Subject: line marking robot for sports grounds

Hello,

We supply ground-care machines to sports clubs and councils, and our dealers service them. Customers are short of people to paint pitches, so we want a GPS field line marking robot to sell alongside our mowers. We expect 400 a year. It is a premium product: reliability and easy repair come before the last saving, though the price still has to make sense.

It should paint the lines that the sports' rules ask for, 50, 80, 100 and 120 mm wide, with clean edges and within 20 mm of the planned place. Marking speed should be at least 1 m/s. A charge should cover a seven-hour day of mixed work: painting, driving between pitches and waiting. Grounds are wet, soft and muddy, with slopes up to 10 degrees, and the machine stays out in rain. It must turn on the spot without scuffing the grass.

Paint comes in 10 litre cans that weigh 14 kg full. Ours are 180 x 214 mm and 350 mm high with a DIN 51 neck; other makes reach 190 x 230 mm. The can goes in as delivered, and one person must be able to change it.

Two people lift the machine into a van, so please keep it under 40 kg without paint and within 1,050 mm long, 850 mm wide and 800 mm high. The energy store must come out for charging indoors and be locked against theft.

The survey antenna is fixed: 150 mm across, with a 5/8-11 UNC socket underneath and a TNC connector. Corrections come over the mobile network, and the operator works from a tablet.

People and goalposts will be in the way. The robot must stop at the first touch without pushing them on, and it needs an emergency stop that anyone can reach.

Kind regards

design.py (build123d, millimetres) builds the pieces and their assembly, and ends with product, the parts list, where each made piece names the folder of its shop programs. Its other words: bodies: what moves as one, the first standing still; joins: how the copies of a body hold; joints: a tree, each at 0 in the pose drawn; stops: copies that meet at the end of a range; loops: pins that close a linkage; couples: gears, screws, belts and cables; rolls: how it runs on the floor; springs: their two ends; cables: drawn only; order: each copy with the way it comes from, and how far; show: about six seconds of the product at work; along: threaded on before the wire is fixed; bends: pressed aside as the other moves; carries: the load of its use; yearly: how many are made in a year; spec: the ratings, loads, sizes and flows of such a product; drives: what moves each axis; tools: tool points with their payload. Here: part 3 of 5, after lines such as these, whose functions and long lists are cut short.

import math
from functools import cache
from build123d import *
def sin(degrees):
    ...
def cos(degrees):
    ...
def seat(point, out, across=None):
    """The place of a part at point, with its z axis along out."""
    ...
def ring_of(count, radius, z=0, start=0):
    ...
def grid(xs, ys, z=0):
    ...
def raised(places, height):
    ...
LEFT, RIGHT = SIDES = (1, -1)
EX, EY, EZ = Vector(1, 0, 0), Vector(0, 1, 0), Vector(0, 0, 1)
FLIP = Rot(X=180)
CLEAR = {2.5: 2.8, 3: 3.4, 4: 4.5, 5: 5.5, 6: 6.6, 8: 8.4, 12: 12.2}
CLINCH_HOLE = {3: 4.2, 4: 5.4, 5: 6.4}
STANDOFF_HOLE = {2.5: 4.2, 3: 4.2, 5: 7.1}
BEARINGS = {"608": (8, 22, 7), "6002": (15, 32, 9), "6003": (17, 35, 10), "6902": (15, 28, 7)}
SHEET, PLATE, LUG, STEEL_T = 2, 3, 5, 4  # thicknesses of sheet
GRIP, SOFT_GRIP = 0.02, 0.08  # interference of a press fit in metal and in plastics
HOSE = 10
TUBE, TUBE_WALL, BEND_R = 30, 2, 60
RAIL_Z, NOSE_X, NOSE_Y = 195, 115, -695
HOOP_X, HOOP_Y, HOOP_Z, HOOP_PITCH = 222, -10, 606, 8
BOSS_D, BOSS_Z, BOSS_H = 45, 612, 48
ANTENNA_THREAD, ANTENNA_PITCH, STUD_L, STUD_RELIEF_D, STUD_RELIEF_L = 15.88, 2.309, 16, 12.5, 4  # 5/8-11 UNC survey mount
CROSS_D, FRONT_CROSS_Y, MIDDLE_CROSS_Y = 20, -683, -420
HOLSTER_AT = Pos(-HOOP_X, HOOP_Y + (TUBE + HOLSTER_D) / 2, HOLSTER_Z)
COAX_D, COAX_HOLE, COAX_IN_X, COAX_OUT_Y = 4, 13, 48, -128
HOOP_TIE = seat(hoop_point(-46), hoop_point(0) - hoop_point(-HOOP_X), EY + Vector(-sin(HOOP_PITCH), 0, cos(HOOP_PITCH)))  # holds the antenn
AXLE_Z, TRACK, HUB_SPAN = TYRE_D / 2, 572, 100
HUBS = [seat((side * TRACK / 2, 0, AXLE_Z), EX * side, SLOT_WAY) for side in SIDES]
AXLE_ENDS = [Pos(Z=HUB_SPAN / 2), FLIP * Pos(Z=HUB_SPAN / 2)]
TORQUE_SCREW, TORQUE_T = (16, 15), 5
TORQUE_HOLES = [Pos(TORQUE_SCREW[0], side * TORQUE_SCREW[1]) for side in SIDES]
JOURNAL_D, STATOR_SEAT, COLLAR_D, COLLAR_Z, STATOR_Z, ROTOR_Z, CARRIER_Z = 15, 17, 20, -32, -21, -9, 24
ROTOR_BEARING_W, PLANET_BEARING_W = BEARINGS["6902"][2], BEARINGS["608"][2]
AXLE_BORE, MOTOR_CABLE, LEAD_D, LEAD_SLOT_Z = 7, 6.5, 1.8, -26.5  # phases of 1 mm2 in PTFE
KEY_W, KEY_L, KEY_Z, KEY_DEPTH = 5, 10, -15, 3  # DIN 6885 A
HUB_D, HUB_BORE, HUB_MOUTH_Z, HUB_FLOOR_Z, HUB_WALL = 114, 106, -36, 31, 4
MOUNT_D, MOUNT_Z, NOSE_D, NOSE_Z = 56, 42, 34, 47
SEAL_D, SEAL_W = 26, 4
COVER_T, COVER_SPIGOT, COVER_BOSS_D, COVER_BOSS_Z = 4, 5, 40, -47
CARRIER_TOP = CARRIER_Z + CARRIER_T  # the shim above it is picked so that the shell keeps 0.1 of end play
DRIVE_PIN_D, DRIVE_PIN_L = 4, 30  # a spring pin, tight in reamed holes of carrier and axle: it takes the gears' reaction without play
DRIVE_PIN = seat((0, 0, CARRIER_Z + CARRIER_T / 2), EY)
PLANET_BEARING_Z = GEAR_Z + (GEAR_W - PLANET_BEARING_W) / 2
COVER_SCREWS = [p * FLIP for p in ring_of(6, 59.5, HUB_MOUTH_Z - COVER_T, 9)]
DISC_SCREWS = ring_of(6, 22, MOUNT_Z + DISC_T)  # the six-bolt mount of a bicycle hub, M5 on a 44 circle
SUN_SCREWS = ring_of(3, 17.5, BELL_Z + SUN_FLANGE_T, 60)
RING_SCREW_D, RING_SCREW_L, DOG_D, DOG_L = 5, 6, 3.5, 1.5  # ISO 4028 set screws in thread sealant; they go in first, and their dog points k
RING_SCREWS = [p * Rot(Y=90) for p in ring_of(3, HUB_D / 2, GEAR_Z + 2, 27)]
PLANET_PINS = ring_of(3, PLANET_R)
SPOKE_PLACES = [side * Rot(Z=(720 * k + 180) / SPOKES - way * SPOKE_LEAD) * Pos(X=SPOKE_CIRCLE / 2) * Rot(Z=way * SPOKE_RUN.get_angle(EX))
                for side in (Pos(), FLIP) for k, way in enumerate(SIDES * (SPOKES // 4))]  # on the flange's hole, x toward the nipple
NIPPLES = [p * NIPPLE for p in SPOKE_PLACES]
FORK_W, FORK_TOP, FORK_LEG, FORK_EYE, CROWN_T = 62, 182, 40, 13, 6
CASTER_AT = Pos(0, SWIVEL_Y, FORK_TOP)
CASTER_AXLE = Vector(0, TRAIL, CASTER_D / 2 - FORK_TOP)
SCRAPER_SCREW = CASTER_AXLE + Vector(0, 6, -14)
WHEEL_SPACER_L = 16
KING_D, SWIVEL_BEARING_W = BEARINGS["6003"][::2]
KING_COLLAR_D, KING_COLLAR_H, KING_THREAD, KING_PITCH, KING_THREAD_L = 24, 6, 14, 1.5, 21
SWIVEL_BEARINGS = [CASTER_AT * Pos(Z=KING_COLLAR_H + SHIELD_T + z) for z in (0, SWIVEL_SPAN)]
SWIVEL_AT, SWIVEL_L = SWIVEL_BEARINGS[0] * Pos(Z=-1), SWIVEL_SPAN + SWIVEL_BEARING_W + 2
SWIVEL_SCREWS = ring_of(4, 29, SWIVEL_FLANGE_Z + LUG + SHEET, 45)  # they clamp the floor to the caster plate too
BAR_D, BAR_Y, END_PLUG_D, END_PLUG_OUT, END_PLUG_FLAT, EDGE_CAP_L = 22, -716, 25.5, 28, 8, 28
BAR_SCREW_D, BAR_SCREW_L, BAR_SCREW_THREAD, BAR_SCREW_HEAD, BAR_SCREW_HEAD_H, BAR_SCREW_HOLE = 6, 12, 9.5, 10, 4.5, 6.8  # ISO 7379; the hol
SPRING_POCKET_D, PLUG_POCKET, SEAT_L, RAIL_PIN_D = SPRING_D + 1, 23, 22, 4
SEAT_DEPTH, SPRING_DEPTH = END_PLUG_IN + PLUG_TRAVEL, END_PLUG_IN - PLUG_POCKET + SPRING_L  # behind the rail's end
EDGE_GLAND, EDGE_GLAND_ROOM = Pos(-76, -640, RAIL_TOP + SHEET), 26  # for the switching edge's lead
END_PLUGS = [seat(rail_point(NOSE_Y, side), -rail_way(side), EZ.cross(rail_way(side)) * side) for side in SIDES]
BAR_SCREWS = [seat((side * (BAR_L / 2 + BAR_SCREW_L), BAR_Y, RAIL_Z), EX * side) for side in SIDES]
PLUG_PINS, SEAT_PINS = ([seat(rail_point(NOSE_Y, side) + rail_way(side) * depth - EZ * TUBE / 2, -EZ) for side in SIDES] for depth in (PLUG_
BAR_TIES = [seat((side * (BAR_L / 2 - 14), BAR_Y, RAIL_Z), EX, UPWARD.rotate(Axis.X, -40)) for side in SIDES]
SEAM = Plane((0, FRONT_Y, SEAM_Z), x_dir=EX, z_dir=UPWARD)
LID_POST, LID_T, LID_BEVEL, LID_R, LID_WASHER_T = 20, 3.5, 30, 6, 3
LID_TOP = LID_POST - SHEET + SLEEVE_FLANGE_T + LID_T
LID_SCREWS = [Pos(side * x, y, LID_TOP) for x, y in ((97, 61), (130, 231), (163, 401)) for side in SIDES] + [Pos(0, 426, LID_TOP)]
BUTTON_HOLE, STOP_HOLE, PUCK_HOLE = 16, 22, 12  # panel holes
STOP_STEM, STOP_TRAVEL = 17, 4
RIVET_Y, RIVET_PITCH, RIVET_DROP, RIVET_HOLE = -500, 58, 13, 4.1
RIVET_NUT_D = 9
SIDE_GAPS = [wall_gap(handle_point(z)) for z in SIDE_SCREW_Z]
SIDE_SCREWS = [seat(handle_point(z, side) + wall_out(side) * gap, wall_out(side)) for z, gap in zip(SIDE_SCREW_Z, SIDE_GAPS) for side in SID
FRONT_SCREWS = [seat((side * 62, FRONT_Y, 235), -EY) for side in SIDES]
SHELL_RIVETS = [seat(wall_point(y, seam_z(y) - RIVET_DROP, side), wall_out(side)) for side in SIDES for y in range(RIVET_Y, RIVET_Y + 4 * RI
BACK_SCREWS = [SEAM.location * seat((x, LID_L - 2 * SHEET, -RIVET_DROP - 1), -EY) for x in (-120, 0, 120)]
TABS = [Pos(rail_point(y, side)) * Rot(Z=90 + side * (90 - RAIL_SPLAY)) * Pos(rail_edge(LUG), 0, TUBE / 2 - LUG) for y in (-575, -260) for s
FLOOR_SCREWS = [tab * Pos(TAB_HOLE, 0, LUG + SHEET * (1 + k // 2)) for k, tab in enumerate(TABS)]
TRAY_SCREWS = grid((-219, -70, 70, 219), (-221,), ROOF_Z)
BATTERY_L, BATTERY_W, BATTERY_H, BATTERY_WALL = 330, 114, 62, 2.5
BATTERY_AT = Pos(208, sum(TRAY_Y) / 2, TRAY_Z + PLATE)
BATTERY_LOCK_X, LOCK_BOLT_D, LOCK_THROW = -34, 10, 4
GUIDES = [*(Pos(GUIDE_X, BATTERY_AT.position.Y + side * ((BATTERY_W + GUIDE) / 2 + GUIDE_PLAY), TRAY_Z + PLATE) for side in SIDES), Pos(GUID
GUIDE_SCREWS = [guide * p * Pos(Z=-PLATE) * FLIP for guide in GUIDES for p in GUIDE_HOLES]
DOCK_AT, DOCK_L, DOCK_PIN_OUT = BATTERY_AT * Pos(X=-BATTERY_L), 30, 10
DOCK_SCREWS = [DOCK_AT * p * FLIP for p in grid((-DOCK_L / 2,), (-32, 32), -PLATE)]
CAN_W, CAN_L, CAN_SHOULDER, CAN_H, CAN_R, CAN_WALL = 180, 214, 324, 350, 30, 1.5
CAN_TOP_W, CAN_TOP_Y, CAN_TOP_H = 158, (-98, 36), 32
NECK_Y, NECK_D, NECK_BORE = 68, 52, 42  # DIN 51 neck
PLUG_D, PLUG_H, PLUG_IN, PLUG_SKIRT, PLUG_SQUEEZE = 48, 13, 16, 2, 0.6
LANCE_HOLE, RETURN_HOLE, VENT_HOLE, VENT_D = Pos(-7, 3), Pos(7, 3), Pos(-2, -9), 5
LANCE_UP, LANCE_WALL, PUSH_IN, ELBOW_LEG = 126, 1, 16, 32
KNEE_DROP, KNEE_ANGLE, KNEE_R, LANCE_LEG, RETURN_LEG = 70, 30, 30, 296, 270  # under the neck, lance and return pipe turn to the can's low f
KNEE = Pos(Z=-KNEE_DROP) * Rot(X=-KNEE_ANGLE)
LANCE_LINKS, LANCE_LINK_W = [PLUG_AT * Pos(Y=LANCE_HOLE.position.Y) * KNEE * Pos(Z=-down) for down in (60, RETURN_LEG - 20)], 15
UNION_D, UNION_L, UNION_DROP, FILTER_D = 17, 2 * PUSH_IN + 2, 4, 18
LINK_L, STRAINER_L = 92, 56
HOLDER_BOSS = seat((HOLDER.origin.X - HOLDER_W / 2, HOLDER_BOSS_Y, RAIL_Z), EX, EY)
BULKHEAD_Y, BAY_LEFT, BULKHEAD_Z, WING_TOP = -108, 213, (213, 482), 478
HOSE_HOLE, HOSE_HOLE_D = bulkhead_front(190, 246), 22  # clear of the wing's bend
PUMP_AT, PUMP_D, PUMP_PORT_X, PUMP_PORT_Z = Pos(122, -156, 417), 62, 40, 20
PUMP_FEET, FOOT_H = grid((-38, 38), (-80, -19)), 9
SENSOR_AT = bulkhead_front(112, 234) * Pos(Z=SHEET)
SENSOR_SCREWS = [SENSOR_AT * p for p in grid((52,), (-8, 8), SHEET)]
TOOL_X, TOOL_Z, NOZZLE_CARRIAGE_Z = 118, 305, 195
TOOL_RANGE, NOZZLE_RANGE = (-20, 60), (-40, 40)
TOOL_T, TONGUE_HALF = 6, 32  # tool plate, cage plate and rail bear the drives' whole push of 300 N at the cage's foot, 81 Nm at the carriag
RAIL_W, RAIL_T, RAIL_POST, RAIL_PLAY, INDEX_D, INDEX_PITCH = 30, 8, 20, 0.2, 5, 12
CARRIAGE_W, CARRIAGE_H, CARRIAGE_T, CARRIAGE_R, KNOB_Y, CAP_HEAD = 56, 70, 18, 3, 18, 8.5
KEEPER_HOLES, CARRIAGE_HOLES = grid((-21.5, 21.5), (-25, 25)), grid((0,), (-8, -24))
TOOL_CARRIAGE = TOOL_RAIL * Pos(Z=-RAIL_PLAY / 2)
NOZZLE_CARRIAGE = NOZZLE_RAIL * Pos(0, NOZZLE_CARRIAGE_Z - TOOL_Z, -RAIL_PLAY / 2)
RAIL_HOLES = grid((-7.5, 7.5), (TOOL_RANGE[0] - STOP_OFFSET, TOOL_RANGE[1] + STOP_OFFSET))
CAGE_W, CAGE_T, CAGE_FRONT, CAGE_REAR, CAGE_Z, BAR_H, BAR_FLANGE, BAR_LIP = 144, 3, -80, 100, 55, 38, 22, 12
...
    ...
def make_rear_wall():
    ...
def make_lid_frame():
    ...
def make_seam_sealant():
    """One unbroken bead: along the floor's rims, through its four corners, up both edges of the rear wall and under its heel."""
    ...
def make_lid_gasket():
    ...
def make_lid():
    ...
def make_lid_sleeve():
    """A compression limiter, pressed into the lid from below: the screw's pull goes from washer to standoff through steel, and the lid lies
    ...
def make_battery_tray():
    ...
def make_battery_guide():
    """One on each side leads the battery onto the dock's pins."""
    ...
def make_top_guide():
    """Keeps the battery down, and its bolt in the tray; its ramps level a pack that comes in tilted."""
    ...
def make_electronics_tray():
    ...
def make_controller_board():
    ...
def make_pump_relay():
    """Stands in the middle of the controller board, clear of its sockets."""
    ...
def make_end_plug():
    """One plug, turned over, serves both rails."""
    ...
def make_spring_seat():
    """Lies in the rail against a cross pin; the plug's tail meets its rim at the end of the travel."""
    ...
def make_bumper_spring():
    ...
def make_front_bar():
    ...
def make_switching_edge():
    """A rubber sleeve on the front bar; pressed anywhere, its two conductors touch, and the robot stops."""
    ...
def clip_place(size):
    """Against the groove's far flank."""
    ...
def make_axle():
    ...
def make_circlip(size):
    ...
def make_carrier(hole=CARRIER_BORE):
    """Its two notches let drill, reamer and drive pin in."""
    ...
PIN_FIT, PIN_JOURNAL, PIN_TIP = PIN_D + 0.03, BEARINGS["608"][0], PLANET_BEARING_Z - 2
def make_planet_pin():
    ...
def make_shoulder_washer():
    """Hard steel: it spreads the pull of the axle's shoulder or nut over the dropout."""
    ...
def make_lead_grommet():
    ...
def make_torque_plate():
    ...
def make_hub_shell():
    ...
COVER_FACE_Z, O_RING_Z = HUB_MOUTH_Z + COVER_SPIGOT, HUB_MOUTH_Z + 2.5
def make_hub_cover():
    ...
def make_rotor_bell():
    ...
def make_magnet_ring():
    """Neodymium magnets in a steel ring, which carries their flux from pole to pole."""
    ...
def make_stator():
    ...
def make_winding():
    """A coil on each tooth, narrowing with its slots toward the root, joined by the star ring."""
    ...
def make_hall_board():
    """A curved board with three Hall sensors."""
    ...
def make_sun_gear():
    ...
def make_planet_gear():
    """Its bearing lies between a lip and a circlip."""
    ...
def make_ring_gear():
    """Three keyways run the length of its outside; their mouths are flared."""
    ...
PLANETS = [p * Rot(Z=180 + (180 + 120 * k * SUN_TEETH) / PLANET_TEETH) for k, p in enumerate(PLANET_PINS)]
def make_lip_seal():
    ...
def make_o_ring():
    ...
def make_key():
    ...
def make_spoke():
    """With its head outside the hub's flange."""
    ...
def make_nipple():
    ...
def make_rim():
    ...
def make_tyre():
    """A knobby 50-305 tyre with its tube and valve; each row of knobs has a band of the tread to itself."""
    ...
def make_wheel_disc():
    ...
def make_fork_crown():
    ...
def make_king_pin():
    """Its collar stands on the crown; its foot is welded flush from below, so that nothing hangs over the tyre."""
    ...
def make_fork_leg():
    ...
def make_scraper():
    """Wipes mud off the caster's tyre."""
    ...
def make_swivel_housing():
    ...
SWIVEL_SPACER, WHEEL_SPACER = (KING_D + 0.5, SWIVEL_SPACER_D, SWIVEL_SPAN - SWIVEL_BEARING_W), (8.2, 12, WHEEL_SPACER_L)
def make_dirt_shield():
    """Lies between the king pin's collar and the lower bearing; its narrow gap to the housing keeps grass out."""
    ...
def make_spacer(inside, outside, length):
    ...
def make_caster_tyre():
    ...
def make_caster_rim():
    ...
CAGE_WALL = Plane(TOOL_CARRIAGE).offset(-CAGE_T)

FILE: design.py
def make_cage():
    """A channel: its wall ties the two trusses together from the top to below the rail. The tool is lifted by the two grips beside the rail."""
    half, head, foot = CAGE_W / 2 - setback(CAGE_T, 90), CARRIAGE_H / 2, CAGE_FOLD_Z - TOOL_Z
    start, top, sill = TOOL_CARRIAGE.position.Y + CAGE_T, TOOL_Z + head, CAGE_Z + BAR_H
    side = ((start, top, 0), (start + 30, top, 10), (CAGE_REAR, sill + 8, 12), (CAGE_REAR, CAGE_Z, 4), (start, CAGE_Z, 4))
    windows = (((-66, 336), (-66, 236), (-6, 236)), ((-58, 218), (-58, 122), (-4, 218)), ((10, 212), (-54, 98), (84, 98)))
    posts = RAIL_HOLES[0].position.Y - TOOL_RANGE[1] - 8
    with BuildPart() as part:
        plate(CAGE_WALL, mirrored([(half - 24, posts - 44, 8), (half, foot), (half, head)]), CAGE_T)
        plate(CAGE_WALL, oblong(-RAIL_W / 2, RAIL_W / 2, posts, -head, 3), CAGE_T, Mode.SUBTRACT)  # the rail's lower posts pass
        for way in SIDES:
            flange(CAGE_WALL, *[(x, head) for x in sorted((way * x for x in GRIP_X), reverse=True)], CAGE_T, 90, GRIP_L, corner=6)
            truss = fold(CAGE_WALL, *[(way * half, foot), (way * half, head)][::way], CAGE_T, 90)
            plate(truss, [on(truss, (0, y, z), r) for y, z, r in side], CAGE_T)
            for window in windows:
                plate(truss, [on(truss, (0, y, z), 6) for y, z in window], CAGE_T, Mode.SUBTRACT)
        pierce([TOOL_CARRIAGE * p for p in KEEPER_HOLES], CLEAR[4])
        pierce([TOOL_CARRIAGE * p for p in CAGE_PLATE_RIVETS], RIVET_HOLE)
        pierce([bar * p for bar in CAGE_BARS for p in BAR_RIVETS], RIVET_HOLE)
    return part.part


def make_cage_plate():
    """Backs the cage's wall: it takes a knock from the trusses to the carriage, and the knob's push."""
    with BuildPart() as part:
        block(CAGE_W - 2 * setback(CAGE_T, 90), CARRIAGE_H, 0, TOOL_T, CARRIAGE_R)
        pierce(KEEPER_HOLES, CLEAR[4])
        pierce(CAGE_PLATE_RIVETS, RIVET_HOLE)
    return part.part


def make_cage_bar():
    """Behind, its T-slots let each spray plate slide from the narrowest line to the widest, and lift off; in front, its notches hold the plates' noses at each width. A lip stiffens its foot."""
    web, half = Plane.XY.offset(-SHEET), CAGE_W / 2 - CAGE_T - setback(SHEET, 90)
    near, far = (w / 2 - MASK_SCREW_X for w in (LINE_WIDTHS[0], LINE_WIDTHS[-1]))
    with BuildPart() as part:
        plate(web, oblong(-half, half, 0, BAR_H), SHEET)
        for side in SIDES:
            flange(web, *[(side * half, 0), (side * half, BAR_H)][::side], SHEET, -90, BAR_FLANGE)
        flange(web, (2 - half, 0), (half - 2, 0), SHEET, 90, BAR_LIP)
        with BuildSketch(web):
            for side in SIDES:
                with Locations((side * (near + far) / 2, BAR_SLOT_Y)):
                    SlotCenterToCenter(far - near - 0.3, 5.3)
                with Locations((side * (sum(LINE_WIDTHS[:2]) / 2 + MASK_T) / 2, BAR_H)):
                    Rectangle(5.5, 2 * (BAR_H - BAR_SLOT_Y))
                with Locations(*[(side * (w + MASK_T) / 2, BAR_H) for w in LINE_WIDTHS]):
                    Rectangle(MASK_T + 0.2, 2 * BAR_NOTCH)
                with Locations(*[(side * (w / 2 - MASK_SCREW_X), BAR_SLOT_Y - 11) for w in LINE_WIDTHS]):
                    Circle(1.25)
        extrude(amount=SHEET, mode=Mode.SUBTRACT)
        pierce(BAR_RIVETS, RIVET_HOLE, 6)
    return part.part


def spray_plate_face(side):
    return Plane((TOOL_X + side * LINE_W / 2 - (MASK_T if side == RIGHT else 0), 0, 0), x_dir=EY, z_dir=EX)


def make_spray_plate(side):
    """Its nose lies in a notch of the front bar; its tab is screwed to the rear bar."""
    face = spray_plate_face(side)
    sill, end, tab_foot = CAGE_Z + BAR_H, CAGE_REAR - SHEET - setback(MASK_T, 90), CAGE_Z + 3
    nose, front, floor = CAGE_FRONT - 3, CAGE_FRONT + SHEET + 4, sill - BAR_NOTCH
    with BuildPart() as part:
        plate(face, [(end, tab_foot), (end, sill), (end - 12, sill + 12, 4), (nose, sill + 12, 4), (nose, floor, 1), (front, floor, 1),
                     (front, CAGE_Z), (front + MASK_RAMP, MASK_Z, 20), (end - 4, MASK_Z, 10), (end - 4, tab_foot)], MASK_T)
        flange(face, (end, tab_foot), (end, sill), MASK_T, -side * 90, MASK_TAB)
        pierce([MASK_SCREWS[side == RIGHT]], CLINCH_HOLE[5])
    return part.part


def make_valve_bracket():
    back, half = Plane(NOZZLE_CARRIAGE * Pos(Z=CARRIAGE_T)), 23
    foot = VALVE_AT.position.Z - NOZZLE_CARRIAGE_Z + SHEET
    with BuildPart() as part:
        plate(back, mirrored([(half, foot), (half, 2, 5)]), SHEET)
        flange(back, (-half, foot), (half, foot), SHEET, 90, VALVE_AT.position.Y + 20 - back.origin.Y - 2 * SHEET, corner=6)
        pierce([back.location * p for p in CARRIAGE_HOLES], CLEAR[5])
        pierce([VALVE_AT * p for p in VALVE_HOLES], CLEAR[4])
        pierce([VALVE_AT], OUTLET_D + 1)
    return part.part


# ---- Paint circuit
PLUG_HOLES = [(LANCE_HOLE, HOSE - 0.3), (RETURN_HOLE, HOSE - 0.3), (VENT_HOLE, VENT_D - 0.2)]
PLUG_BAND = [(NECK_BORE - 1.4, -PLUG_IN), (NECK_BORE + PLUG_SQUEEZE, 3 - PLUG_IN), (NECK_BORE + PLUG_SQUEEZE, 7 - PLUG_IN), (NECK_BORE - 0.4, 10 - PLUG_IN), (NECK_BORE - 0.4, 0)]
PLUG_HOLLOW = [(0, 0), (NECK_BORE - 0.4 - 2 * PLUG_SKIRT, 0), (NECK_BORE + PLUG_SQUEEZE - 2 * PLUG_SKIRT, -PLUG_IN)]
PLUG_PROFILE = [*PLUG_HOLLOW, *PLUG_BAND, (PLUG_D - 1, 0), (PLUG_D, PLUG_H), (0, PLUG_H)]


def make_can_plug():
    """Only a band of its thin skirt touches the neck, so that fingers seat and pull it."""
    with BuildPart() as part:
        turned(PLUG_PROFILE)
        for place, diameter in PLUG_HOLES:
            pierce([place], diameter, 20)
    return part.part


LANCE_PATH, RETURN_PATH = ([EZ * top, KNEE.position, (KNEE * Pos(Z=-leg)).position] for top, leg in ((LANCE_UP, LANCE_LEG), (PUSH_IN - UNION_DROP - UNION_L, RETURN_LEG)))


def make_dip_tube(path):
    """The lance, or the return pipe beside it, which brings the surplus back under the paint's surface."""
    with BuildPart() as part:
        bent_tube(path, HOSE, LANCE_WALL, KNEE_R)
    return part.part


def make_lance_link():
    """Two of them tie the return pipe to the lance."""
    holes = grid((LANCE_HOLE.position.X, RETURN_HOLE.position.X), (0,))
    with BuildPart() as part:
        with BuildSketch():
            SlotCenterToCenter(RETURN_HOLE.position.X - LANCE_HOLE.position.X, LANCE_LINK_W)
        extrude(amount=SHEET)
        pierce(holes, HOSE + 0.3)
    return part.part


def make_return_union():
    """Under the plug; its collet holds the return hose, which is let go there for rinsing."""
    half = [(HOSE - 3, 1), (HOSE - SOFT_GRIP, 1), (HOSE - SOFT_GRIP, UNION_L / 2), (UNION_D - 3, UNION_L / 2), (UNION_D - 3, UNION_L / 2 - 3), (UNION_D, UNION_L / 2 - 3), (UNION_D, 5), (UNION_D - 3, 3)]
    with BuildPart() as part:
        turned(half + [(d, -z) for d, z in reversed(half)])
    return part.part


def make_can():
    """A 10 litre stacking can: the neck behind, the handle between two hollows in the raised top."""
    with BuildPart() as part:
        for wall, mode in ((0, Mode.ADD), (CAN_WALL, Mode.SUBTRACT)):
            with BuildPart(mode=mode) as body:
                block(CAN_W - 2 * wall, CAN_L - 2 * wall, wall, CAN_SHOULDER - wall, CAN_R - wall)
                fillet(body.edges().group_by(Axis.Z)[-1], 26 - wall)
                fillet(body.edges().group_by(Axis.Z)[0], 12 - wall)
            with BuildPart(mode=mode) as top:
                base = outline(Plane.XY.offset(CAN_SHOULDER - 14), oblong(wall - CAN_TOP_W / 2, CAN_TOP_W / 2 - wall, CAN_TOP_Y[0] + wall, CAN_TOP_Y[1] - wall, 36 - wall))
                extrude(base, amount=CAN_TOP_H + 14 - wall, taper=18)
                fillet(top.edges().group_by(Axis.Z)[-1], 14 - wall)
                with Locations(*grid((-27, 27), (sum(CAN_TOP_Y) / 2,), CAN_SHOULDER + CAN_TOP_H)):
                    Cylinder(14 + wall, 70 + 2 * wall, rotation=(90, 0, 0), mode=Mode.SUBTRACT)
            rod(NECK_BORE if wall else NECK_D, CAN_SHOULDER - 12, CAN_H, [Pos(0, NECK_Y)], mode)
        with Locations(*[Pos(0, NECK_Y, CAN_H - drop) for drop in (7, 13)]):
            Torus(NECK_D / 2, 1.5)
    return part.part


def socket(place):
    """The mouth of a push-in fitting for the hose."""
    rod(HOSE + 8, -15, -3, [place])
    for z0, z1 in ((-15, -9.5), (-8, -3)):
        rod(HOSE + 10, z0, z1, [place])
    rod(HOSE + 5, -3, 0, [place])
    bore(HOSE - SOFT_GRIP, -PUSH_IN, 0, [place])


def make_elbow(stem=False):
    """A push-in elbow with legs along +x and -z; with stem, +x ends in a tube that plugs into a port."""
    with BuildPart() as part:
        Sphere(8)
        down, along = FLIP, Rot(Y=90)
        rod(16, 0, ELBOW_LEG - 10, [down, along])
        socket(down * Pos(Z=ELBOW_LEG))
        if stem:
            rod(HOSE, 0, 24 + PUSH_IN - 4, [along])
            rod(20, 13, 24, [along])
        else:
            socket(along * Pos(Z=ELBOW_LEG))
        bore(HOSE - 3, -2, ELBOW_LEG + 10, [down, along])
    return part.part


def make_strainer():
    """An in-line strainer: ports along x, the ribbed bowl below."""
    ports = [seat((side * STRAINER_L / 2, 0, 0), EX * side) for side in SIDES]
    with BuildPart() as part:
        rod(17, 10 - STRAINER_L / 2, STRAINER_L / 2 - 10, [Rot(Y=90)])
        turned([(0, 11), (26, 11, 4), (30, -16), (36, -16), (36, -27), (30, -27), (28, -52, 5), (0, -52)])
        block(4, 3, -48, -27, places=ring_of(8, 14.5, start=22.5))
        for port in ports:
            socket(port)
        bore(HOSE - 3, -STRAINER_L / 2, STRAINER_L / 2, [Rot(Y=90)])
        bore(22, -48, 4)
    return part.part


def make_foot_filter():
    with BuildPart() as part:
        turned([(HOSE - SOFT_GRIP, 12), (14, 12), (14, 2), (FILTER_D, 0), (FILTER_D, -18, 2), (0, -18), (0, -16), (FILTER_D - 4, -16), (FILTER_D - 4, -2), (HOSE - 2, -1), (HOSE - 2, 0), (HOSE - SOFT_GRIP, 0)])
        pierce([Pos(Z=-13.5) * Rot(Z=angle) * Rot(Y=90) for angle in (0, 60, 120)], 3, FILTER_D)
        bore(3, -18, -16, ring_of(4, 4))
    return part.part


def make_pump_motor():
    back = BULKHEAD_Y - PUMP_AT.position.Y - FOOT_H
    foot = Plane.XZ.offset(-back)
    with BuildPart() as part:
        turned([(0, 4), (40 + SOFT_GRIP, 4), (40 + SOFT_GRIP, 0), (PUMP_D + 2, 0), (PUMP_D + 2, -8), (PUMP_D - 2, -12), (PUMP_D - 2, -36), (PUMP_D, -36), (PUMP_D, -116, 5), (20, -116), (18, -121), (0, -121)])
        plate(foot, oblong(-47, 47, -90, -9, 8), SHEET)
        plate(foot, oblong(-16, 16, -80, -13), back - PUMP_D / 2 + 8)
        pierce([foot.location * p for p in PUMP_FEET], CLEAR[4])
    return part.part


def make_pump_head():
    with BuildPart() as part:
        block(70, 74, 0, 8, 16)
        turned([(0, 8), (62, 8), (52, 26, 6), (0, 26)])
        bore(40, 0, 4)
        block(36, 30, 24, 45, 5, [Pos(0, 6)])  # pressure cut-out
        rod(20, -PUMP_PORT_X, PUMP_PORT_X, [seat((0, 0, PUMP_PORT_Z), EX)])
        rod(7, 8, 12, grid((-26, 26), (-28, 28)))
        for side in SIDES:
            bore(HOSE - SOFT_GRIP, 4 - PUSH_IN, 0, [seat((side * PUMP_PORT_X, 0, PUMP_PORT_Z), EX * side)])
        bore(HOSE - 3, -PUMP_PORT_X, PUMP_PORT_X, [seat((0, 0, PUMP_PORT_Z), EX)])
    return part.part


SENSOR_PORTS = [seat((32, 20, 16), EX), seat((32, -4, 34), EX)]
SENSOR_PLUG = seat((-26, 8, 22), -EX)


def make_pressure_sensor():
    """In the pressure line; it tells when paint stops flowing."""
    with BuildPart() as part:
        plate(Plane.XY, oblong(-16, 60, -15, 15, 4), SHEET)
        block(26, 46, 0, 44, 3, [Pos(0, 8)])
        rod(20, 0, 14, [SENSOR_PLUG * Pos(Z=-14)])
        for port in SENSOR_PORTS:
            rod(16, -22, -10, [port])
            socket(port)
            bore(HOSE - 3, -34, 0, [port])
        block(14, 34, 10, 39, 3, [Pos(0, 8)], Mode.SUBTRACT)
        pierce([SENSOR_AT.inverse() * p for p in SENSOR_SCREWS], CLEAR[5])
    return part.part


VALVE_BORE, VALVE_SEAT = seat((0, 0, VALVE_AXIS_Z), EY), 6
RESTRICTOR = 2  # passes the pump's 3 l/min at 3.4 bar, under its cut-out; with the nozzle open the line stands at 2.3


def make_valve_body():
    """Paint circulates from port to port past the plunger, and leaves by a restrictor; the seat leads down to the nozzle."""
    with BuildPart() as part:
        plate(Plane.XY, oblong(-22, 22, -12, 24, 3), VALVE_H)
        rod(12, 24, 62, [VALVE_BORE])
        rod(OUTLET_D, -OUTLET_L, 0)
        for port, passage in zip(VALVE_PORTS, (5, RESTRICTOR)):
            rod(16, -1, 8, [port])
            socket(port * Pos(Z=20))
            bore(passage, VALVE_AXIS_Z - VALVE_H, 5, [port])
        bore(5, -14, 14, [seat((0, VALVE_PORTS[0].position.Y, VALVE_AXIS_Z), EX)])
        bore(12, VALVE_SEAT, 20, [VALVE_BORE])
        bore(8.2, 20, VALVE_SEAT + 40 + VALVE_STROKE, [VALVE_BORE])
        bore(3, -1.5, VALVE_SEAT, [VALVE_BORE])
        bore(4, 0, VALVE_AXIS_Z + 1.5)
        bore(G_QUARTER, -OUTLET_L, 10 - OUTLET_L)
        bore(4, 0, VALVE_THREAD, VALVE_HOLES)
    return part.part


def make_valve_coil():
    with BuildPart() as part:
        plate(Plane.XZ.offset(-58), oblong(-15, 15, VALVE_AXIS_Z - 17, VALVE_AXIS_Z + 17, 5), 34)
        block(22, 22, VALVE_AXIS_Z + 17, VALVE_AXIS_Z + 38, 3, [Pos(0, 42)])
        bore(12, 20, 62, [VALVE_BORE])
    return part.part


def make_valve_plunger():
    with BuildPart() as part:
        rod(8, VALVE_SEAT, VALVE_SEAT + 40, [VALVE_BORE])
    return part.part


def make_nozzle():
    """Holder with a long G1/4 stud, filter, bayonet cap and flat fan tip. It is turned until the fan stands across the line, and locked by its nut."""
    neck = -NOZZLE_NUT_H - 1
    with BuildPart() as part:
        turned([(0, 8), (G_QUARTER, 8), (G_QUARTER, neck), (17, neck), (17, -18), (24, -18), (24, -36, 2), (12, -36), (12, -42), (8, -46), (0, -46)])
        hexagon(19, neck - 8, neck)
        block(34, 4, -34, -20, 1.5)
        bore(4, -10, 10)
        bore(9, -34, -10)
        bore(1.2, -46, -34)
        block(12, 1, -46, -44.5, mode=Mode.SUBTRACT)
    return part.part


def make_knob():
    with BuildPart() as part:
        rod(32, 30, 42)
        bore(11, 29, 43, ring_of(7, 19))
        fillet(part.edges().group_by(Axis.Z)[-1], 1.5)
        turned([(0, 0), (6.5, 0), (8, 0.75), (8, 20), (14, 20), (16, 30), (0, 30)])
    return part.part


# ---- Antennas, buttons and electrics
def make_antenna_base():
    with BuildPart() as part:
        turned([(0, STUD_L + 2), (ANTENNA_THREAD, STUD_L + 2), (ANTENNA_THREAD, 0), (38, 0), (40, 10), (62, 25, 16), (ANTENNA_D - 14, ANTENNA_RIM - 6, 20), (ANTENNA_D - 3, ANTENNA_RIM - 2), (0, ANTENNA_RIM - 2)])
        rod(11, -2, 26, [TNC_AT])
        rod(15, 13, 24, [TNC_AT])
    return part.part


def make_radome():
    with BuildPart() as part:
        with BuildSketch(Plane.XZ):
            with BuildLine():
                Polyline((0, ANTENNA_H), (0, ANTENNA_RIM - 2), (ANTENNA_D / 2 - 1, ANTENNA_RIM - 2), (ANTENNA_D / 2, ANTENNA_RIM), (ANTENNA_D / 2, ANTENNA_RIM + 3))
                Spline((ANTENNA_D / 2, ANTENNA_RIM + 3), (ANTENNA_D / 2 - 12, ANTENNA_RIM + 11), (0, ANTENNA_H), tangents=((-0.4, 1), (-1, 0)))
            make_face()
        revolve(axis=Axis.Z)
    return part.part


def make_puck(diameter, height):
    with BuildPart() as part:
        turned([(0, -16), (PUCK_HOLE, -16), (PUCK_HOLE, 0), (diameter, 0), (diameter - 2, height, 2.5), (diameter - 9, height), (diameter - 12, height - 0.8), (0, height - 0.8)])
    return part.part


def make_lid_washer():
    with BuildPart() as part:
        turned([(5.3, 0), (18, 0), (18, 1.6, 0.8), (12, 1.6), (11, LID_WASHER_T), (5.3, LID_WASHER_T)])
    return part.part


def make_stop_body():
    with BuildPart() as part:
        turned([(0, 9), (20, 9), (28, 6), (29, 0), (STOP_HOLE, 0), (STOP_HOLE, -16), (0, -16)])
        bore(STOP_STEM + 0.2, 9 - 2 * STOP_TRAVEL, 9)
        block(17, 13, -46, -16, 2)  # two closed contacts
    return part.part


def make_stop_head():
    with BuildPart() as part:
        turned([(0, 9 - STOP_TRAVEL), (STOP_STEM, 9 - STOP_TRAVEL), (STOP_STEM, 14), (35, 17), (35, 22, 2.5), (24, 25), (22, 24), (0, 24)])
    return part.part


def make_push_button():
    with BuildPart() as part:
        turned([(0, 1.2), (11, 1.2), (11, 0.6), (12.5, 0.6), (12.5, 2), (17, 2), (21, 0), (BUTTON_HOLE, 0), (BUTTON_HOLE, -16), (12, -16), (12, -24), (0, -24)])
    return part.part


CELL_D, CELL_L, CELL_PITCH = 18, 65, 19


def make_battery_case():
    """Drawn from its handle end; it lies along -x."""
    end, half = Plane.YZ.offset(-BATTERY_L), BATTERY_W / 2
    with BuildPart() as part:
        plate(end, oblong(-half, half, 0, BATTERY_H, 6), BATTERY_L)
        plate(end.offset(BATTERY_WALL), oblong(BATTERY_WALL - half, half - BATTERY_WALL, BATTERY_WALL, BATTERY_H - BATTERY_WALL, 4), BATTERY_L - 2 * BATTERY_WALL - 4, Mode.SUBTRACT)
        for z in (5, BATTERY_H / 2 + 8):
            plate(Plane.YZ.offset(-3), oblong(9 - half, half - 9, z, z + BATTERY_H / 2 - 13, 8), 3, Mode.SUBTRACT)
        with BuildSketch(Plane.XY.offset(BATTERY_H / 2 - 6)):  # handle
            with BuildLine():
                ThreePointArc((0, -half), (26, 0), (0, half))
                ThreePointArc((0, 12 - half), (18, 0), (0, half - 12))
                Line((0, -half), (0, 12 - half))
                Line((0, half), (0, half - 12))
            make_face()
        extrude(amount=12)
        rod(26, 0, 3, [BATTERY_LOCK])
        bore(17, -BATTERY_WALL, 3, [BATTERY_LOCK])
        rod(LOCK_BOLT_D + 8, 1, LOCK_BOLT_L + 3, [Pos(X=BATTERY_LOCK_X)])
        bore(LOCK_BOLT_D + 0.2, 0, LOCK_BOLT_L + LOCK_THROW - PLATE, [Pos(X=BATTERY_LOCK_X)])
        rod(DOCK_PIN_D + 6, -CELLS_BEHIND, -1, DOCK_PINS)
        bore(DOCK_PIN_D, -DOCK_PIN_OUT - 1, 0, DOCK_PINS)
    return part.part


BATTERY_LOCK = seat((BATTERY_LOCK_X, -BATTERY_W / 2, BATTERY_H / 2), -EY, EX)
DOCK_PIN_D, DOCK_PINS = 6, [seat((-BATTERY_L, y, BATTERY_H / 2 + 12), -EX) for y in (-16, 0, 16)]  # above the middle, so that a pack upside down meets no pin's socket
LOCK_BOLT_L, CELLS_BEHIND = 16, 14


def make_lock_bolt():
    with BuildPart() as part:
        turned([(0, 0), (LOCK_BOLT_D - 1, 0), (LOCK_BOLT_D, 0.5), (LOCK_BOLT_D, LOCK_BOLT_L), (0, LOCK_BOLT_L)])
    return part.part


def make_battery_cells():
    """Sixty 18650 cells, ten in series, between their holders; the protection board stands at the handle end."""
    start, room = CELLS_BEHIND - BATTERY_L, BATTERY_W / 2 - BATTERY_WALL
    with BuildPart() as part:
        for k in range(5):
            plate(Plane.YZ.offset(start + k * (CELL_L + 2)), oblong(-room, room, BATTERY_WALL, BATTERY_H - BATTERY_WALL, 5), 2)
        with BuildSketch(Plane((start, 0, BATTERY_H / 2), x_dir=EY, z_dir=EX)):
            with GridLocations(CELL_PITCH, CELL_PITCH, 5, 3):
                Circle(CELL_D / 2)
        extrude(amount=4 * (CELL_L + 2))
        plate(Plane.YZ.offset(start + 4 * (CELL_L + 2)), oblong(-30, 46, 24, BATTERY_H - 6), 14)
    return part.part


def make_battery_key():
    with BuildPart() as part:
        rod(17 + SOFT_GRIP, -18, 5)
        plate(Plane.XZ.offset(-1.5), [(-4, 5), (4, 5), (12, 14, 4), (10, 32, 6), (-10, 32, 6), (-12, 14, 4)], 3)
        with Locations((0, -10, 27)):
            Torus(11, 0.9, rotation=(0, 90, 0))
    return part.part


def make_battery_dock():
    with BuildPart() as part:
        block(DOCK_L, 84, 0, 56, 4, [Pos(X=-DOCK_L / 2)])
        bore(DOCK_PIN_D - 0.06, 0, DOCK_L - 4, [Pos(X=BATTERY_L) * p for p in DOCK_PINS])
        bore(5, -PLATE - 12, 0, [DOCK_AT.inverse() * p for p in DOCK_SCREWS])
    return part.part


def make_dock_pin():
    with BuildPart() as part:
        turned([(0, -DOCK_PIN_OUT), (DOCK_PIN_D - 3, -DOCK_PIN_OUT), (DOCK_PIN_D, 2.5 - DOCK_PIN_OUT), (DOCK_PIN_D, DOCK_L - 4), (0, DOCK_L - 4)])
    return part.part


def make_grommet(way, hole, panel=PLATE, lip=6):
    with BuildPart() as part:
        turned([(way, lip / 3), (hole + lip, lip / 3, lip / 4), (hole + lip, 0), (hole, 0), (hole, -panel), (hole + 2.5, -panel), (hole - 1, -panel - lip / 2), (way, -panel - lip / 2)])
    return part.part


def make_tube_grommet():
    """As it lies on the tube, whose axis runs along x."""
    axis = [Pos(Z=-TUBE / 2) * Rot(Y=90)]
    with BuildPart() as part:
        for across, inside, outside in ((COAX_HOLE + 4, TUBE, TUBE + 2.4), (COAX_HOLE, TUBE - 2 * TUBE_WALL, TUBE), (COAX_HOLE + 1.6, TUBE - 2 * TUBE_WALL - 2, TUBE - 2 * TUBE_WALL)):
            with BuildPart():
                rod(outside, -TUBE, TUBE, axis)
                bore(inside, -TUBE, TUBE, axis)
                rod(across, -TUBE / 2, 2, mode=Mode.INTERSECT)
        bore(COAX_HOLE - 3, -TUBE / 2, 2)
    return part.part


def make_motor_plug():
    """Parts the motor's cable, so that a wheel comes off; its halves pass through the axle nut."""
    with BuildPart() as part:
        turned([(MOTOR_CABLE, -MOTOR_PLUG_L / 2), (8, -MOTOR_PLUG_L / 2), (10, 8 - MOTOR_PLUG_L / 2), (10, MOTOR_PLUG_L / 2 - 8), (8, MOTOR_PLUG_L / 2), (MOTOR_CABLE, MOTOR_PLUG_L / 2)])
    return part.part


def make_cased_unit(size, ears, sockets, fins=0, screw=4):
    """A potted unit on a base plate with ears; its keyed sockets face fore and aft."""
    width, length, height = size
    reach = [max(abs(tuple(p.position)[axis]) for p in ears) + 6 for axis in (0, 1)]
    with BuildPart() as part:
        block(max(width, 2 * reach[0]), max(length, 2 * reach[1]), 0, SHEET, 4)
        block(width, length, SHEET, height, 3)
        if fins:
            block(3, length, height - 6, height, places=grid([(k - (fins - 1) / 2) * 6 for k in range(fins)], (0,)), mode=Mode.SUBTRACT)
        block(10, 8, -SOCKET_L - 1, 0, 2, sockets.values())
        pierce(ears, CLEAR[screw])
    return part.part


def make_module(width, length, holes, screw, parts):
    """A bought circuit board; parts are (x, y, width, length, height)."""
    with BuildPart() as part:
        block(width, length, 0, BOARD_T, 3)
        for x, y, w, l, h in parts:
            block(w, l, BOARD_T, BOARD_T + h, places=[Pos(x, y)])
        pierce(holes, CLEAR[screw] - 0.1)
    return part.part


def make_hex_post():
    with BuildPart() as part:
        hexagon(7, 0, DECK_POST)
        rod(4, -6, 0)
        bore(4, DECK_POST - 10, DECK_POST)
    return part.part


def make_cable_tie(diameter, cable=0):
    """Round a tube, and round a cable that lies on its -x side."""
    with BuildPart() as part:
        for band, mode in ((1.3, Mode.ADD), (0, Mode.SUBTRACT)):
            big, small, apart = diameter / 2 + band, cable / 2 + band, (diameter + cable) / 2
            with BuildSketch() as loop:
                Circle(big)
                if cable:
                    angle = math.degrees(math.acos((big - small) / apart))
                    touch = [(-big * cos(angle), big * sin(angle)), (-apart - small * cos(angle), small * sin(angle))]
                    Polygon(*touch, *[(x, -y) for x, y in reversed(touch)], align=None)
                    with Locations((-apart, 0)):
                        Circle(small)
            extrude(loop.sketch, amount=2.4, both=True, mode=mode)
        block(6, 7, -4, 4, 1, [Rot(Z=130 if cable else 0) * Pos(diameter / 2 + 3.2, 0)])
    return part.part


# ---- Standard parts; the screws of hubs, caster and spray tool go in with threadlocker
BUTTON_HEAD = {3: (5.7, 1.65, 2), 4: (7.6, 2.2, 2.5), 5: (9.5, 2.75, 3), 6: (10.5, 3.3, 4), 8: (14, 4.4, 5)}
NUT = {4: (7, 3.2), 5: (8, 4.7), 8: (13, 6.8), 12: (18, 10.8), 14: (21, 12.8)}


def shank(d, length):
    return [(d, 0), (d, 0.12 * d - length), (0.76 * d, -length), (0, -length)]


@cache
def make_button_screw(d, length):
    head, height, key = BUTTON_HEAD[d]
    with BuildPart() as part:
        with BuildSketch(Plane.XZ):
            with BuildLine():
                Polyline((head / 2, 0.15 * height), (head / 2, 0), *[(w / 2, z) for w, z in shank(d, length)], (0, height), (key * 0.65, height))
                SagittaArc((key * 0.65, height), (head / 2, 0.15 * height), 0.12 * height)
            make_face()
        revolve(axis=Axis.Z)
        hexagon(key, 0.35 * height, height, Mode.SUBTRACT)
    return part.part


@cache
def make_cap_screw(d, length):
    head, key = {2.5: (4.5, 2), 5: (CAP_HEAD, 4)}[d]
    with BuildPart() as part:
        turned([(0, d), (head - 0.16 * d, d), (head, 0.9 * d), (head, 0), *shank(d, length)])
        hexagon(key, 0.45 * d, d, Mode.SUBTRACT)
    return part.part


def make_dog_screw(d, length):
    with BuildPart() as part:
        turned([(0, 0), (d - 0.6, 0), (d, -0.3), (d, DOG_L + 0.5 - length), (DOG_D, DOG_L - length), (DOG_D, -length), (0, -length)])
        hexagon(d / 2, -2, 0, Mode.SUBTRACT)
    return part.part


def make_shoulder_screw():
    with BuildPart() as part:
        turned([(0, BAR_SCREW_HEAD_H), (BAR_SCREW_HEAD - 1, BAR_SCREW_HEAD_H), (BAR_SCREW_HEAD, BAR_SCREW_HEAD_H - 0.5), (BAR_SCREW_HEAD, 0), (BAR_SCREW_D, 0), (BAR_SCREW_D, -BAR_SCREW_L),
                *((d, z - BAR_SCREW_L) for d, z in shank(5, BAR_SCREW_THREAD))])
        hexagon(3, 1.5, BAR_SCREW_HEAD_H, Mode.SUBTRACT)
    return part.part


def make_countersunk_screw(d, length):
    with BuildPart() as part:
        turned([(0, 0), (6.7, 0), (d, (d - 6.7) / 2), *shank(d, length)[1:]])
        hexagon(2, -1.3, 0, Mode.SUBTRACT)
    return part.part


@cache
def make_nut(d, flats=0, height=0, collar=0, dome=False):
    flats, height = flats or NUT[d][0], height or NUT[d][1]
    with BuildPart() as part:
        hexagon(flats, 0, height)
        turned([(0, 0), (flats, 0), (flats * 1.16, flats * 0.05), (flats * 1.16, height - flats * 0.05), (flats, height), (0, height)], Mode.INTERSECT)
        if dome:
            turned([(0, height), (flats - 0.5, height), (flats - 0.5, height + collar, flats / 2 - 0.5), (0, height + collar)])
        elif collar:
            turned([(0, height), (flats * 0.94, height), (flats * 0.8, height + collar), (0, height + collar)])
        bore(d, 0, height + collar - 2.5 * dome)
    return part.part


@cache
def make_clinch_nut(d):
    body, height = {3: (6.3, 1.5), 4: (7.9, 2), 5: (8.7, 2)}[d]
    with BuildPart() as part:
        turned([(d, -0.9), (CLINCH_HOLE[d], -0.9), (CLINCH_HOLE[d], 0), (body, 0), (body, height), (d, height)])
    return part.part


def make_spring_pin(d, length):
    with BuildPart() as part:
        rod(d + GRIP, 0, length)
        chamfer(part.edges().filter_by(GeomType.CIRCLE), d / 10)
        bore(d / 2, 0, length)
    return part.part


def make_stud(d, length):
    with BuildPart() as part:
        turned([(0, 0), (d, 0), (d, length - 0.5), (d - 0.9, length), (0, length)])
    return part.part


def make_rivet(grip=2 * SHEET):
    with BuildPart() as part:
        turned([(0, 2.4), (7, 2.4, 2.3), (7, 0), (4, 0), (4, -grip), (7, -grip), (7, -grip - 2.4, 2.3), (0, -grip - 2.4)])
    return part.part


def make_rivet_nut(head):
    with BuildPart() as part:
        turned([(6, -14), (RIVET_NUT_D + 0.09, -14), (RIVET_NUT_D + 0.09, 0), (13, 0), (13, head), (6, head)])
    return part.part


def make_gland(d):
    flats, height, way = {12: (15, 22, 6.5), 16: (19, 25, 9)}[d]
    with BuildPart() as part:
        turned([(way, -8), (d, -8), (d, 0), (d - 0.8, 0), (d - 0.8, 5.5), (flats * 1.11, 5.5), (flats * 1.11, height - 6), (d - 0.8, height), (way, height)])
        hexagon(flats, 0, 3.5)
        bore(way, -8, height)
    return part.part


def make_bearing_ring(size, outer):
    inside, outside, width = BEARINGS[size]
    race = inside + 0.32 * (outside - inside)
    return make_spacer(race + 0.6, outside, width) if outer else make_spacer(inside, race, width)


def on_hubs(places=(Pos(),)):
    return [hub * p for hub in HUBS for p in places]


def behind(places, depth):
    """Where nuts sit, so deep under the heads of these screws."""
    return [p * Pos(Z=-depth) * FLIP for p in places]


def each(places, piece):
    return [place * piece for place in places]


TORQUE_PLATES = [HUBS[0] * Pos(Z=HUB_SPAN / 2 + LUG), HUBS[1] * Pos(Z=HUB_SPAN / 2 + LUG + TORQUE_T) * FLIP]
AXLE_WASHERS = [end * Pos(Z=LUG + extra) for end, extra in zip(AXLE_ENDS, (TORQUE_T, SHEET))]
SHELL_BEARINGS = [Pos(Z=COLLAR_Z - 9), Pos(Z=HUB_FLOOR_Z)]
ROTOR_BEARINGS = [Pos(Z=ROTOR_Z), Pos(Z=ROTOR_Z + ROTOR_BEARING_W)]
CASTER_HUB = CASTER_AT * seat(CASTER_AXLE, EX, EZ)
CASTER_BEARINGS = [CASTER_HUB * Pos(Z=z) for z in (WHEEL_SPACER_L / 2, -WHEEL_SPACER_L / 2 - 7)]

FORK_OUTSIDE = FORK_W / 2 + STEEL_T + SHEET
ON_LID = lambda places: [SEAM.location * p for p in places]
LARGE_PUCK_SIZE, SMALL_PUCK_SIZE = (82, 15), (47, 14)

if __name__ == "__main__":
    assembly = Compound(children=[
        Location() * make_side_tube(LEFT),  # Left side tube-1
        Location() * make_side_tube(RIGHT),  # Right side tube-1
        Location() * make_guard(LEFT),  # Left guard-1
        Location() * make_guard(RIGHT),  # Right guard-1
        Location() * make_handle(),  # Handle-1
        Pos(0, FRONT_CROSS_Y, RAIL_Z) * make_cross_tube(FRONT_CROSS_Y),  # Front cross tube-1
        Pos(0, MIDDLE_CROSS_Y, RAIL_Z) * make_cross_tube(MIDDLE_CROSS_Y),  # Middle cross tube-1
        Pos(0, HOOP_Y, BOSS_Z) * make_antenna_boss(),  # Antenna boss-1
        HOLSTER_AT * make_holster(),  # Holster-1
        HOLSTER_AT * Pos(Z=-SHEET) * make_holster_bottom(),  # Holster bottom-1
        *each(on_hubs(AXLE_ENDS[:1]), make_dropout()),  # Dropout
        HUBS[0] * AXLE_ENDS[1] * make_inner_dropout(LEFT),  # Left inner dropout-1
        HUBS[1] * AXLE_ENDS[1] * make_inner_dropout(RIGHT),  # Right inner dropout-1
        Location() * make_caster_plate(),  # Caster plate-1
        *each(TABS, make_floor_tab()),  # Floor tab
        Location() * make_rear_beam(),  # Rear beam-1
        HOLDER_BOSS * make_holder_boss(),  # Holder boss-1
        Location() * make_battery_roof(),  # Battery roof-1
        Location() * make_bulkhead(),  # Bulkhead-1
        Location() * make_divider(),  # Divider-1
        *each(RIVET_NUTS[:2], make_rivet_nut(SIDE_GAPS[0] - SHEET - TUBE / 2)),  # Rivet nut
        *each(RIVET_NUTS[2:], make_rivet_nut(SIDE_GAPS[1] - SHEET - TUBE / 2)),  # Spacer rivet nut
        *each(END_PLUGS, make_end_plug()),  # End plug
        seat((0, BAR_Y, RAIL_Z), EX) * make_front_bar(),  # Front bar-1
        seat((0, BAR_Y, RAIL_Z), EX) * make_switching_edge(),  # Switching edge-1
        *each(BAR_SCREWS, make_shoulder_screw()),  # Bar screw
        *each(raised(PLUG_PINS, -TUBE), make_spring_pin(RAIL_PIN_D, TUBE)),  # Plug pin
        *each(raised(END_PLUGS, -SPRING_DEPTH), make_bumper_spring()),  # Bumper spring
        *each(behind(END_PLUGS, SEAT_DEPTH), make_spring_seat()),  # Spring seat
        *each(raised(SEAT_PINS, -TUBE), make_spring_pin(RAIL_PIN_D, TUBE)),  # Seat pin
        *each(BAR_TIES, make_cable_tie(BAR_D)),  # Bar tie
        HOOP_TIE * make_cable_tie(TUBE, COAX_D),  # Hoop tie-1

        *each(HUBS, make_axle()),  # Axle
        *each(on_hubs([Pos(0, STATOR_SEAT / 2 - KEY_DEPTH, KEY_Z)]), make_key()),  # Stator key
        *each(HUBS, make_lead_grommet()),  # Lead grommet
        *each(HUBS, make_stator()),  # Stator
        *each(HUBS, make_winding()),  # Winding
        *each(HUBS, make_hall_board()),  # Hall board
        *each(HUBS, make_rotor_bell()),  # Rotor bell
        *each(HUBS, make_magnet_ring()),  # Magnet ring
        *each(on_hubs(ROTOR_BEARINGS), make_bearing_ring("6902", False)),  # Rotor bearing inner
        *each(on_hubs(ROTOR_BEARINGS), make_bearing_ring("6902", True)),  # Rotor bearing outer
        *each(HUBS, make_sun_gear()),  # Sun gear
        *each(on_hubs(SUN_SCREWS), make_countersunk_screw(3, 10)),  # Sun screw
        *each(on_hubs([clip_place(JOURNAL_D)]), make_circlip(JOURNAL_D)),  # Circlip
        *each(on_hubs([DRIVE_PIN * Pos(Z=-DRIVE_PIN_L / 2)]), make_spring_pin(DRIVE_PIN_D, DRIVE_PIN_L)),  # Drive pin
        *each(on_hubs([Pos(Z=CARRIER_Z)]), make_carrier()),  # Carrier
        *each(on_hubs([Pos(Z=CARRIER_TOP)]), make_spacer(JOURNAL_D + 0.1, 21, HUB_FLOOR_Z - CARRIER_TOP)),  # Shim
        *each(on_hubs(PLANET_PINS), make_planet_pin()),  # Planet pin
        *each(on_hubs(raised(PLANET_PINS, PLANET_BEARING_Z)), make_bearing_ring("608", False)),  # Planet bearing inner
        *each(on_hubs(raised(PLANET_PINS, PLANET_BEARING_Z)), make_bearing_ring("608", True)),  # Planet bearing outer
        *each(on_hubs(PLANETS), make_planet_gear()),  # Planet gear
        *each(on_hubs([p * clip_place(22) for p in PLANET_PINS]), make_circlip(22)),  # Planet clip
        *each(on_hubs([p * clip_place(PIN_JOURNAL) for p in PLANET_PINS]), make_circlip(PIN_JOURNAL)),  # Pin clip
        *each(HUBS, make_ring_gear()),  # Ring gear
        *each(HUBS, make_hub_shell()),  # Hub shell
        *each(on_hubs(RING_SCREWS), make_dog_screw(RING_SCREW_D, RING_SCREW_L)),  # Ring screw
        *each(HUBS, make_hub_cover()),  # Hub cover
        *each(on_hubs([Pos(Z=O_RING_Z)]), make_o_ring()),  # Cover O-ring
        *each(on_hubs(COVER_SCREWS), make_button_screw(4, 12)),  # Hub screw
        *each(on_hubs(SHELL_BEARINGS), make_bearing_ring("6002", False)),  # Hub bearing inner
        *each(on_hubs(SHELL_BEARINGS), make_bearing_ring("6002", True)),  # Hub bearing outer
        *each(on_hubs([Pos(Z=COVER_BOSS_Z + SEAL_W) * FLIP, Pos(Z=NOSE_Z - SEAL_W)]), make_lip_seal()),  # Lip seal
        *each(on_hubs(SPOKE_PLACES), make_spoke()),  # Spoke
        *each(on_hubs(NIPPLES), make_nipple()),  # Nipple
        *each(HUBS, make_rim()),  # Rim
        *each(HUBS, make_tyre()),  # Tyre
        *each(HUBS, make_wheel_disc()),  # Wheel disc
        *each(on_hubs(DISC_SCREWS), make_button_screw(5, 8)),  # Disc screw
        *each(on_hubs(raised(AXLE_ENDS, -SHEET) + raised(AXLE_ENDS[1:], LUG)), make_shoulder_washer()),  # Shoulder washer
        *each(TORQUE_PLATES, make_torque_plate()),  # Torque plate
        *each([hub * p for hub, p in zip(HUBS, raised(TORQUE_HOLES, HUB_SPAN / 2 + LUG + TORQUE_T))], make_cap_screw(5, 10)),  # Torque screw
        *each(on_hubs(AXLE_WASHERS), make_spacer(13, 19.5, 2)),  # Axle washer
        *each(on_hubs(raised(AXLE_WASHERS, 2)), make_nut(12)),  # Axle nut

        SWIVEL_AT * make_swivel_housing(),  # Swivel housing-1
        *each([SWIVEL_AT * p for p in SWIVEL_SCREWS], make_button_screw(5, 16)),  # Swivel screw
        *each(SWIVEL_BEARINGS, make_bearing_ring("6003", False)),  # Swivel bearing inner
        *each(SWIVEL_BEARINGS, make_bearing_ring("6003", True)),  # Swivel bearing outer
        SWIVEL_BEARINGS[0] * Pos(Z=SWIVEL_BEARING_W) * make_spacer(*SWIVEL_SPACER),  # Swivel spacer-1
        CASTER_AT * Pos(Z=KING_COLLAR_H) * make_dirt_shield(),  # Dirt shield-1
        CASTER_AT * make_king_pin(),  # King pin-1
        SWIVEL_BEARINGS[1] * Pos(Z=SWIVEL_BEARING_W) * make_nut(KING_THREAD, collar=4.2),  # King nut-1
        CASTER_AT * make_fork_crown(),  # Fork crown-1
        *each([CASTER_AT * Pos(X=x) for x in (FORK_W / 2, -FORK_W / 2 - STEEL_T)], make_fork_leg()),  # Fork leg
        CASTER_AT * make_scraper(),  # Scraper-1
        *each([CASTER_AT * seat(SCRAPER_SCREW + EX * side * FORK_OUTSIDE, EX * side) for side in SIDES], make_button_screw(4, 6)),  # Scraper screw
        CASTER_HUB * make_caster_rim(),  # Caster rim-1
        CASTER_HUB * make_caster_tyre(),  # Caster tyre-1
        *each(CASTER_BEARINGS, make_bearing_ring("608", False)),  # Caster bearing inner
        *each(CASTER_BEARINGS, make_bearing_ring("608", True)),  # Caster bearing outer
        *each([CASTER_HUB * Pos(Z=k * (WHEEL_SPACER_L + 7) - FORK_W / 2) for k in range(3)], make_spacer(*WHEEL_SPACER)),  # Wheel spacer
        CASTER_HUB * Pos(Z=FORK_OUTSIDE) * make_button_screw(8, 85),  # Caster bolt-1
        CASTER_HUB * Pos(Z=-FORK_OUTSIDE) * FLIP * make_nut(8, collar=2.4),  # Caster nut-1

        Location() * make_battery_tray(),  # Battery tray-1
        *each(behind(TRAY_SCREWS, 2 * PLATE), make_clinch_nut(5)),  # Tray nut
        *each(TRAY_SCREWS, make_button_screw(5, 8)),  # Tray screw
        GROMMET_AT * make_grommet(10, GROMMET_HOLE),  # Roof grommet-1
        HOSE_HOLE * Pos(Z=SHEET) * make_grommet(HOSE_HOLE_D - 2, HOSE_HOLE_D, SHEET + PLATE, 3),  # Hose grommet-1
        *each(COAX_HOLES, make_tube_grommet()),  # Coax grommet
        *each([seat((a + b) / 2, b - a) for a, b in MOTOR_PLUG_RUNS], make_motor_plug()),  # Motor plug
        DOCK_AT * make_battery_dock(),  # Battery dock-1
        *each([BATTERY_AT * p for p in DOCK_PINS], make_dock_pin()),  # Dock pin
        *each(DOCK_SCREWS, make_button_screw(5, 12)),  # Dock screw
        BATTERY_AT * make_battery_case(),  # Battery case-1
        BATTERY_AT * make_battery_cells(),  # Battery cells-1
        BATTERY_AT * BATTERY_LOCK * make_battery_key(),  # Battery key-1
        BATTERY_AT * Pos(BATTERY_LOCK_X, 0, -PLATE) * make_lock_bolt(),  # Lock bolt-1
        *each(GUIDES[:2], make_battery_guide()),  # Battery guide
        GUIDES[2] * make_top_guide(),  # Top guide-1
        *each(GUIDE_SCREWS, make_button_screw(3, 10)),  # Guide screw

        Location() * make_floor(),  # Floor-1
        *each(behind(FRONT_SCREWS, 2 * SHEET), make_clinch_nut(5)),  # Front nut
        *each(behind(UNIT_SCREWS, 2 * SHEET) + behind(DECK_POSTS, SHEET), make_clinch_nut(4)),  # Floor nut
        Location() * make_rear_wall(),  # Rear wall-1
        *each(behind(BACK_SCREWS, 2 * SHEET), make_clinch_nut(4)),  # Rear wall nut
        *each(FLOOR_SCREWS, make_button_screw(5, 10)),  # Floor screw
        *each([*GLANDS.values(), EDGE_GLAND], make_gland(12)),  # Gland
        *each(behind([*GLANDS.values(), EDGE_GLAND], SHEET), make_nut(12, 17, 5)),  # Gland nut
        BATTERY_GLAND * make_gland(16),  # Battery gland-1
        *each(behind([BATTERY_GLAND], SHEET), make_nut(16, 22, 5)),  # Battery gland nut
        *each(DRIVERS, make_cased_unit(DRIVER_SIZE, DRIVER_EARS, DRIVER_SOCKETS, 9)),  # Motor driver
        CONVERTERS[0] * make_cased_unit(CONVERTER_SIZE, CONVERTER_EARS, CONVERTER_SOCKETS, 9),  # Converter 24 V-1
        CONVERTERS[1] * make_cased_unit(CONVERTER_SIZE, CONVERTER_EARS, CONVERTER_SOCKETS, 9),  # Converter 5 V-1
        CONTACTOR_AT * make_cased_unit(CONTACTOR_SIZE, CONTACTOR_EARS, CONTACTOR_SOCKETS),  # Contactor-1
        FUSE_AT * make_cased_unit(FUSE_SIZE, FUSE_EARS, FUSE_SOCKETS),  # Fuse holder-1
        *each(UNIT_SCREWS, make_button_screw(4, 8)),  # Unit screw
        *each(DECK_POSTS, make_hex_post()),  # Tray post
        Location() * make_electronics_tray(),  # Electronics tray-1
        *each(raised(DECK_POSTS, DECK_POST + PLATE), make_button_screw(4, 8)),  # Tray post screw
        *each(raised(M3_POSTS, -BOARD_POST), make_spacer(3, STANDOFF_HOLE[3], BOARD_POST)),  # Board standoff
        *each(raised(COMPUTER_POSTS, -BOARD_POST), make_spacer(2.5, STANDOFF_HOLE[2.5], BOARD_POST)),  # Computer standoff
        BOARD_AT * make_controller_board(),  # Controller board-1
        BOARD_AT * Pos(Z=BOARD_T) * make_pump_relay(),  # Pump relay-1
        COMPUTER_AT * make_module(56, 85, COMPUTER_HOLES, 2.5, [(0, -10, 15, 15, 6), (-18, 33, 15, 18, 14), (0, 33, 14, 18, 15), (18, 33, 14, 18, 15), (-24.5, -10, 5, 48, 8), (24, -28, 7, 9, 3)]),  # Computer-1
        RECEIVER_AT * make_module(46, 71, RECEIVER_HOLES, 3, [(0, 0, 30, 40, 4), (0, 30, 8, 10, 8), (0, -30, 20, 6, 7)]),  # RTK receiver-1
        MODEM_AT * make_module(46, 71, MODEM_HOLES, 3, [(0, 0, 30, 36, 5), (0, 30, 8, 10, 8), (0, -30, 14, 8, 6)]),  # Modem-1
        *each(raised(M3_POSTS, BOARD_T), make_button_screw(3, 8)),  # Board screw
        *each(raised(COMPUTER_POSTS, BOARD_T), make_cap_screw(2.5, 8)),  # Computer screw
        IMU_AT * make_cased_unit(IMU_SIZE, IMU_EARS, IMU_SOCKETS, screw=3),  # Inertial unit-1
        *each(behind([IMU_AT * p for p in IMU_EARS], SHEET + PLATE), make_clinch_nut(3)),  # Inertial unit nut
        *each([IMU_AT * p for p in IMU_EARS], make_button_screw(3, 8)),  # Inertial unit screw

        Location() * make_shell(),  # Shell-1
        Location() * make_shell_side(),  # Shell side-1
        SEAM.location * make_lid_frame(),  # Lid frame-1
        *each(SHELL_RIVETS, make_rivet()),  # Shell rivet
        *each(ON_LID(raised(LID_SCREWS, -LID_TOP - SHEET)), make_spacer(5, STANDOFF_HOLE[5], LID_POST)),  # Lid standoff
        *each(FRONT_SCREWS, make_button_screw(5, 8)),  # Front screw
        *each(SIDE_SCREWS, make_button_screw(6, 20)),  # Side screw
        *each(BACK_SCREWS, make_button_screw(4, 8)),  # Rear wall screw
        Location() * make_seam_sealant(),  # Seam sealant-1
        SEAM.location * make_lid_gasket(),  # Lid gasket-1
        SEAM.location * make_lid(),  # Lid-1
        *each(ON_LID(raised(LID_SCREWS, -LID_T)), make_lid_sleeve()),  # Lid sleeve
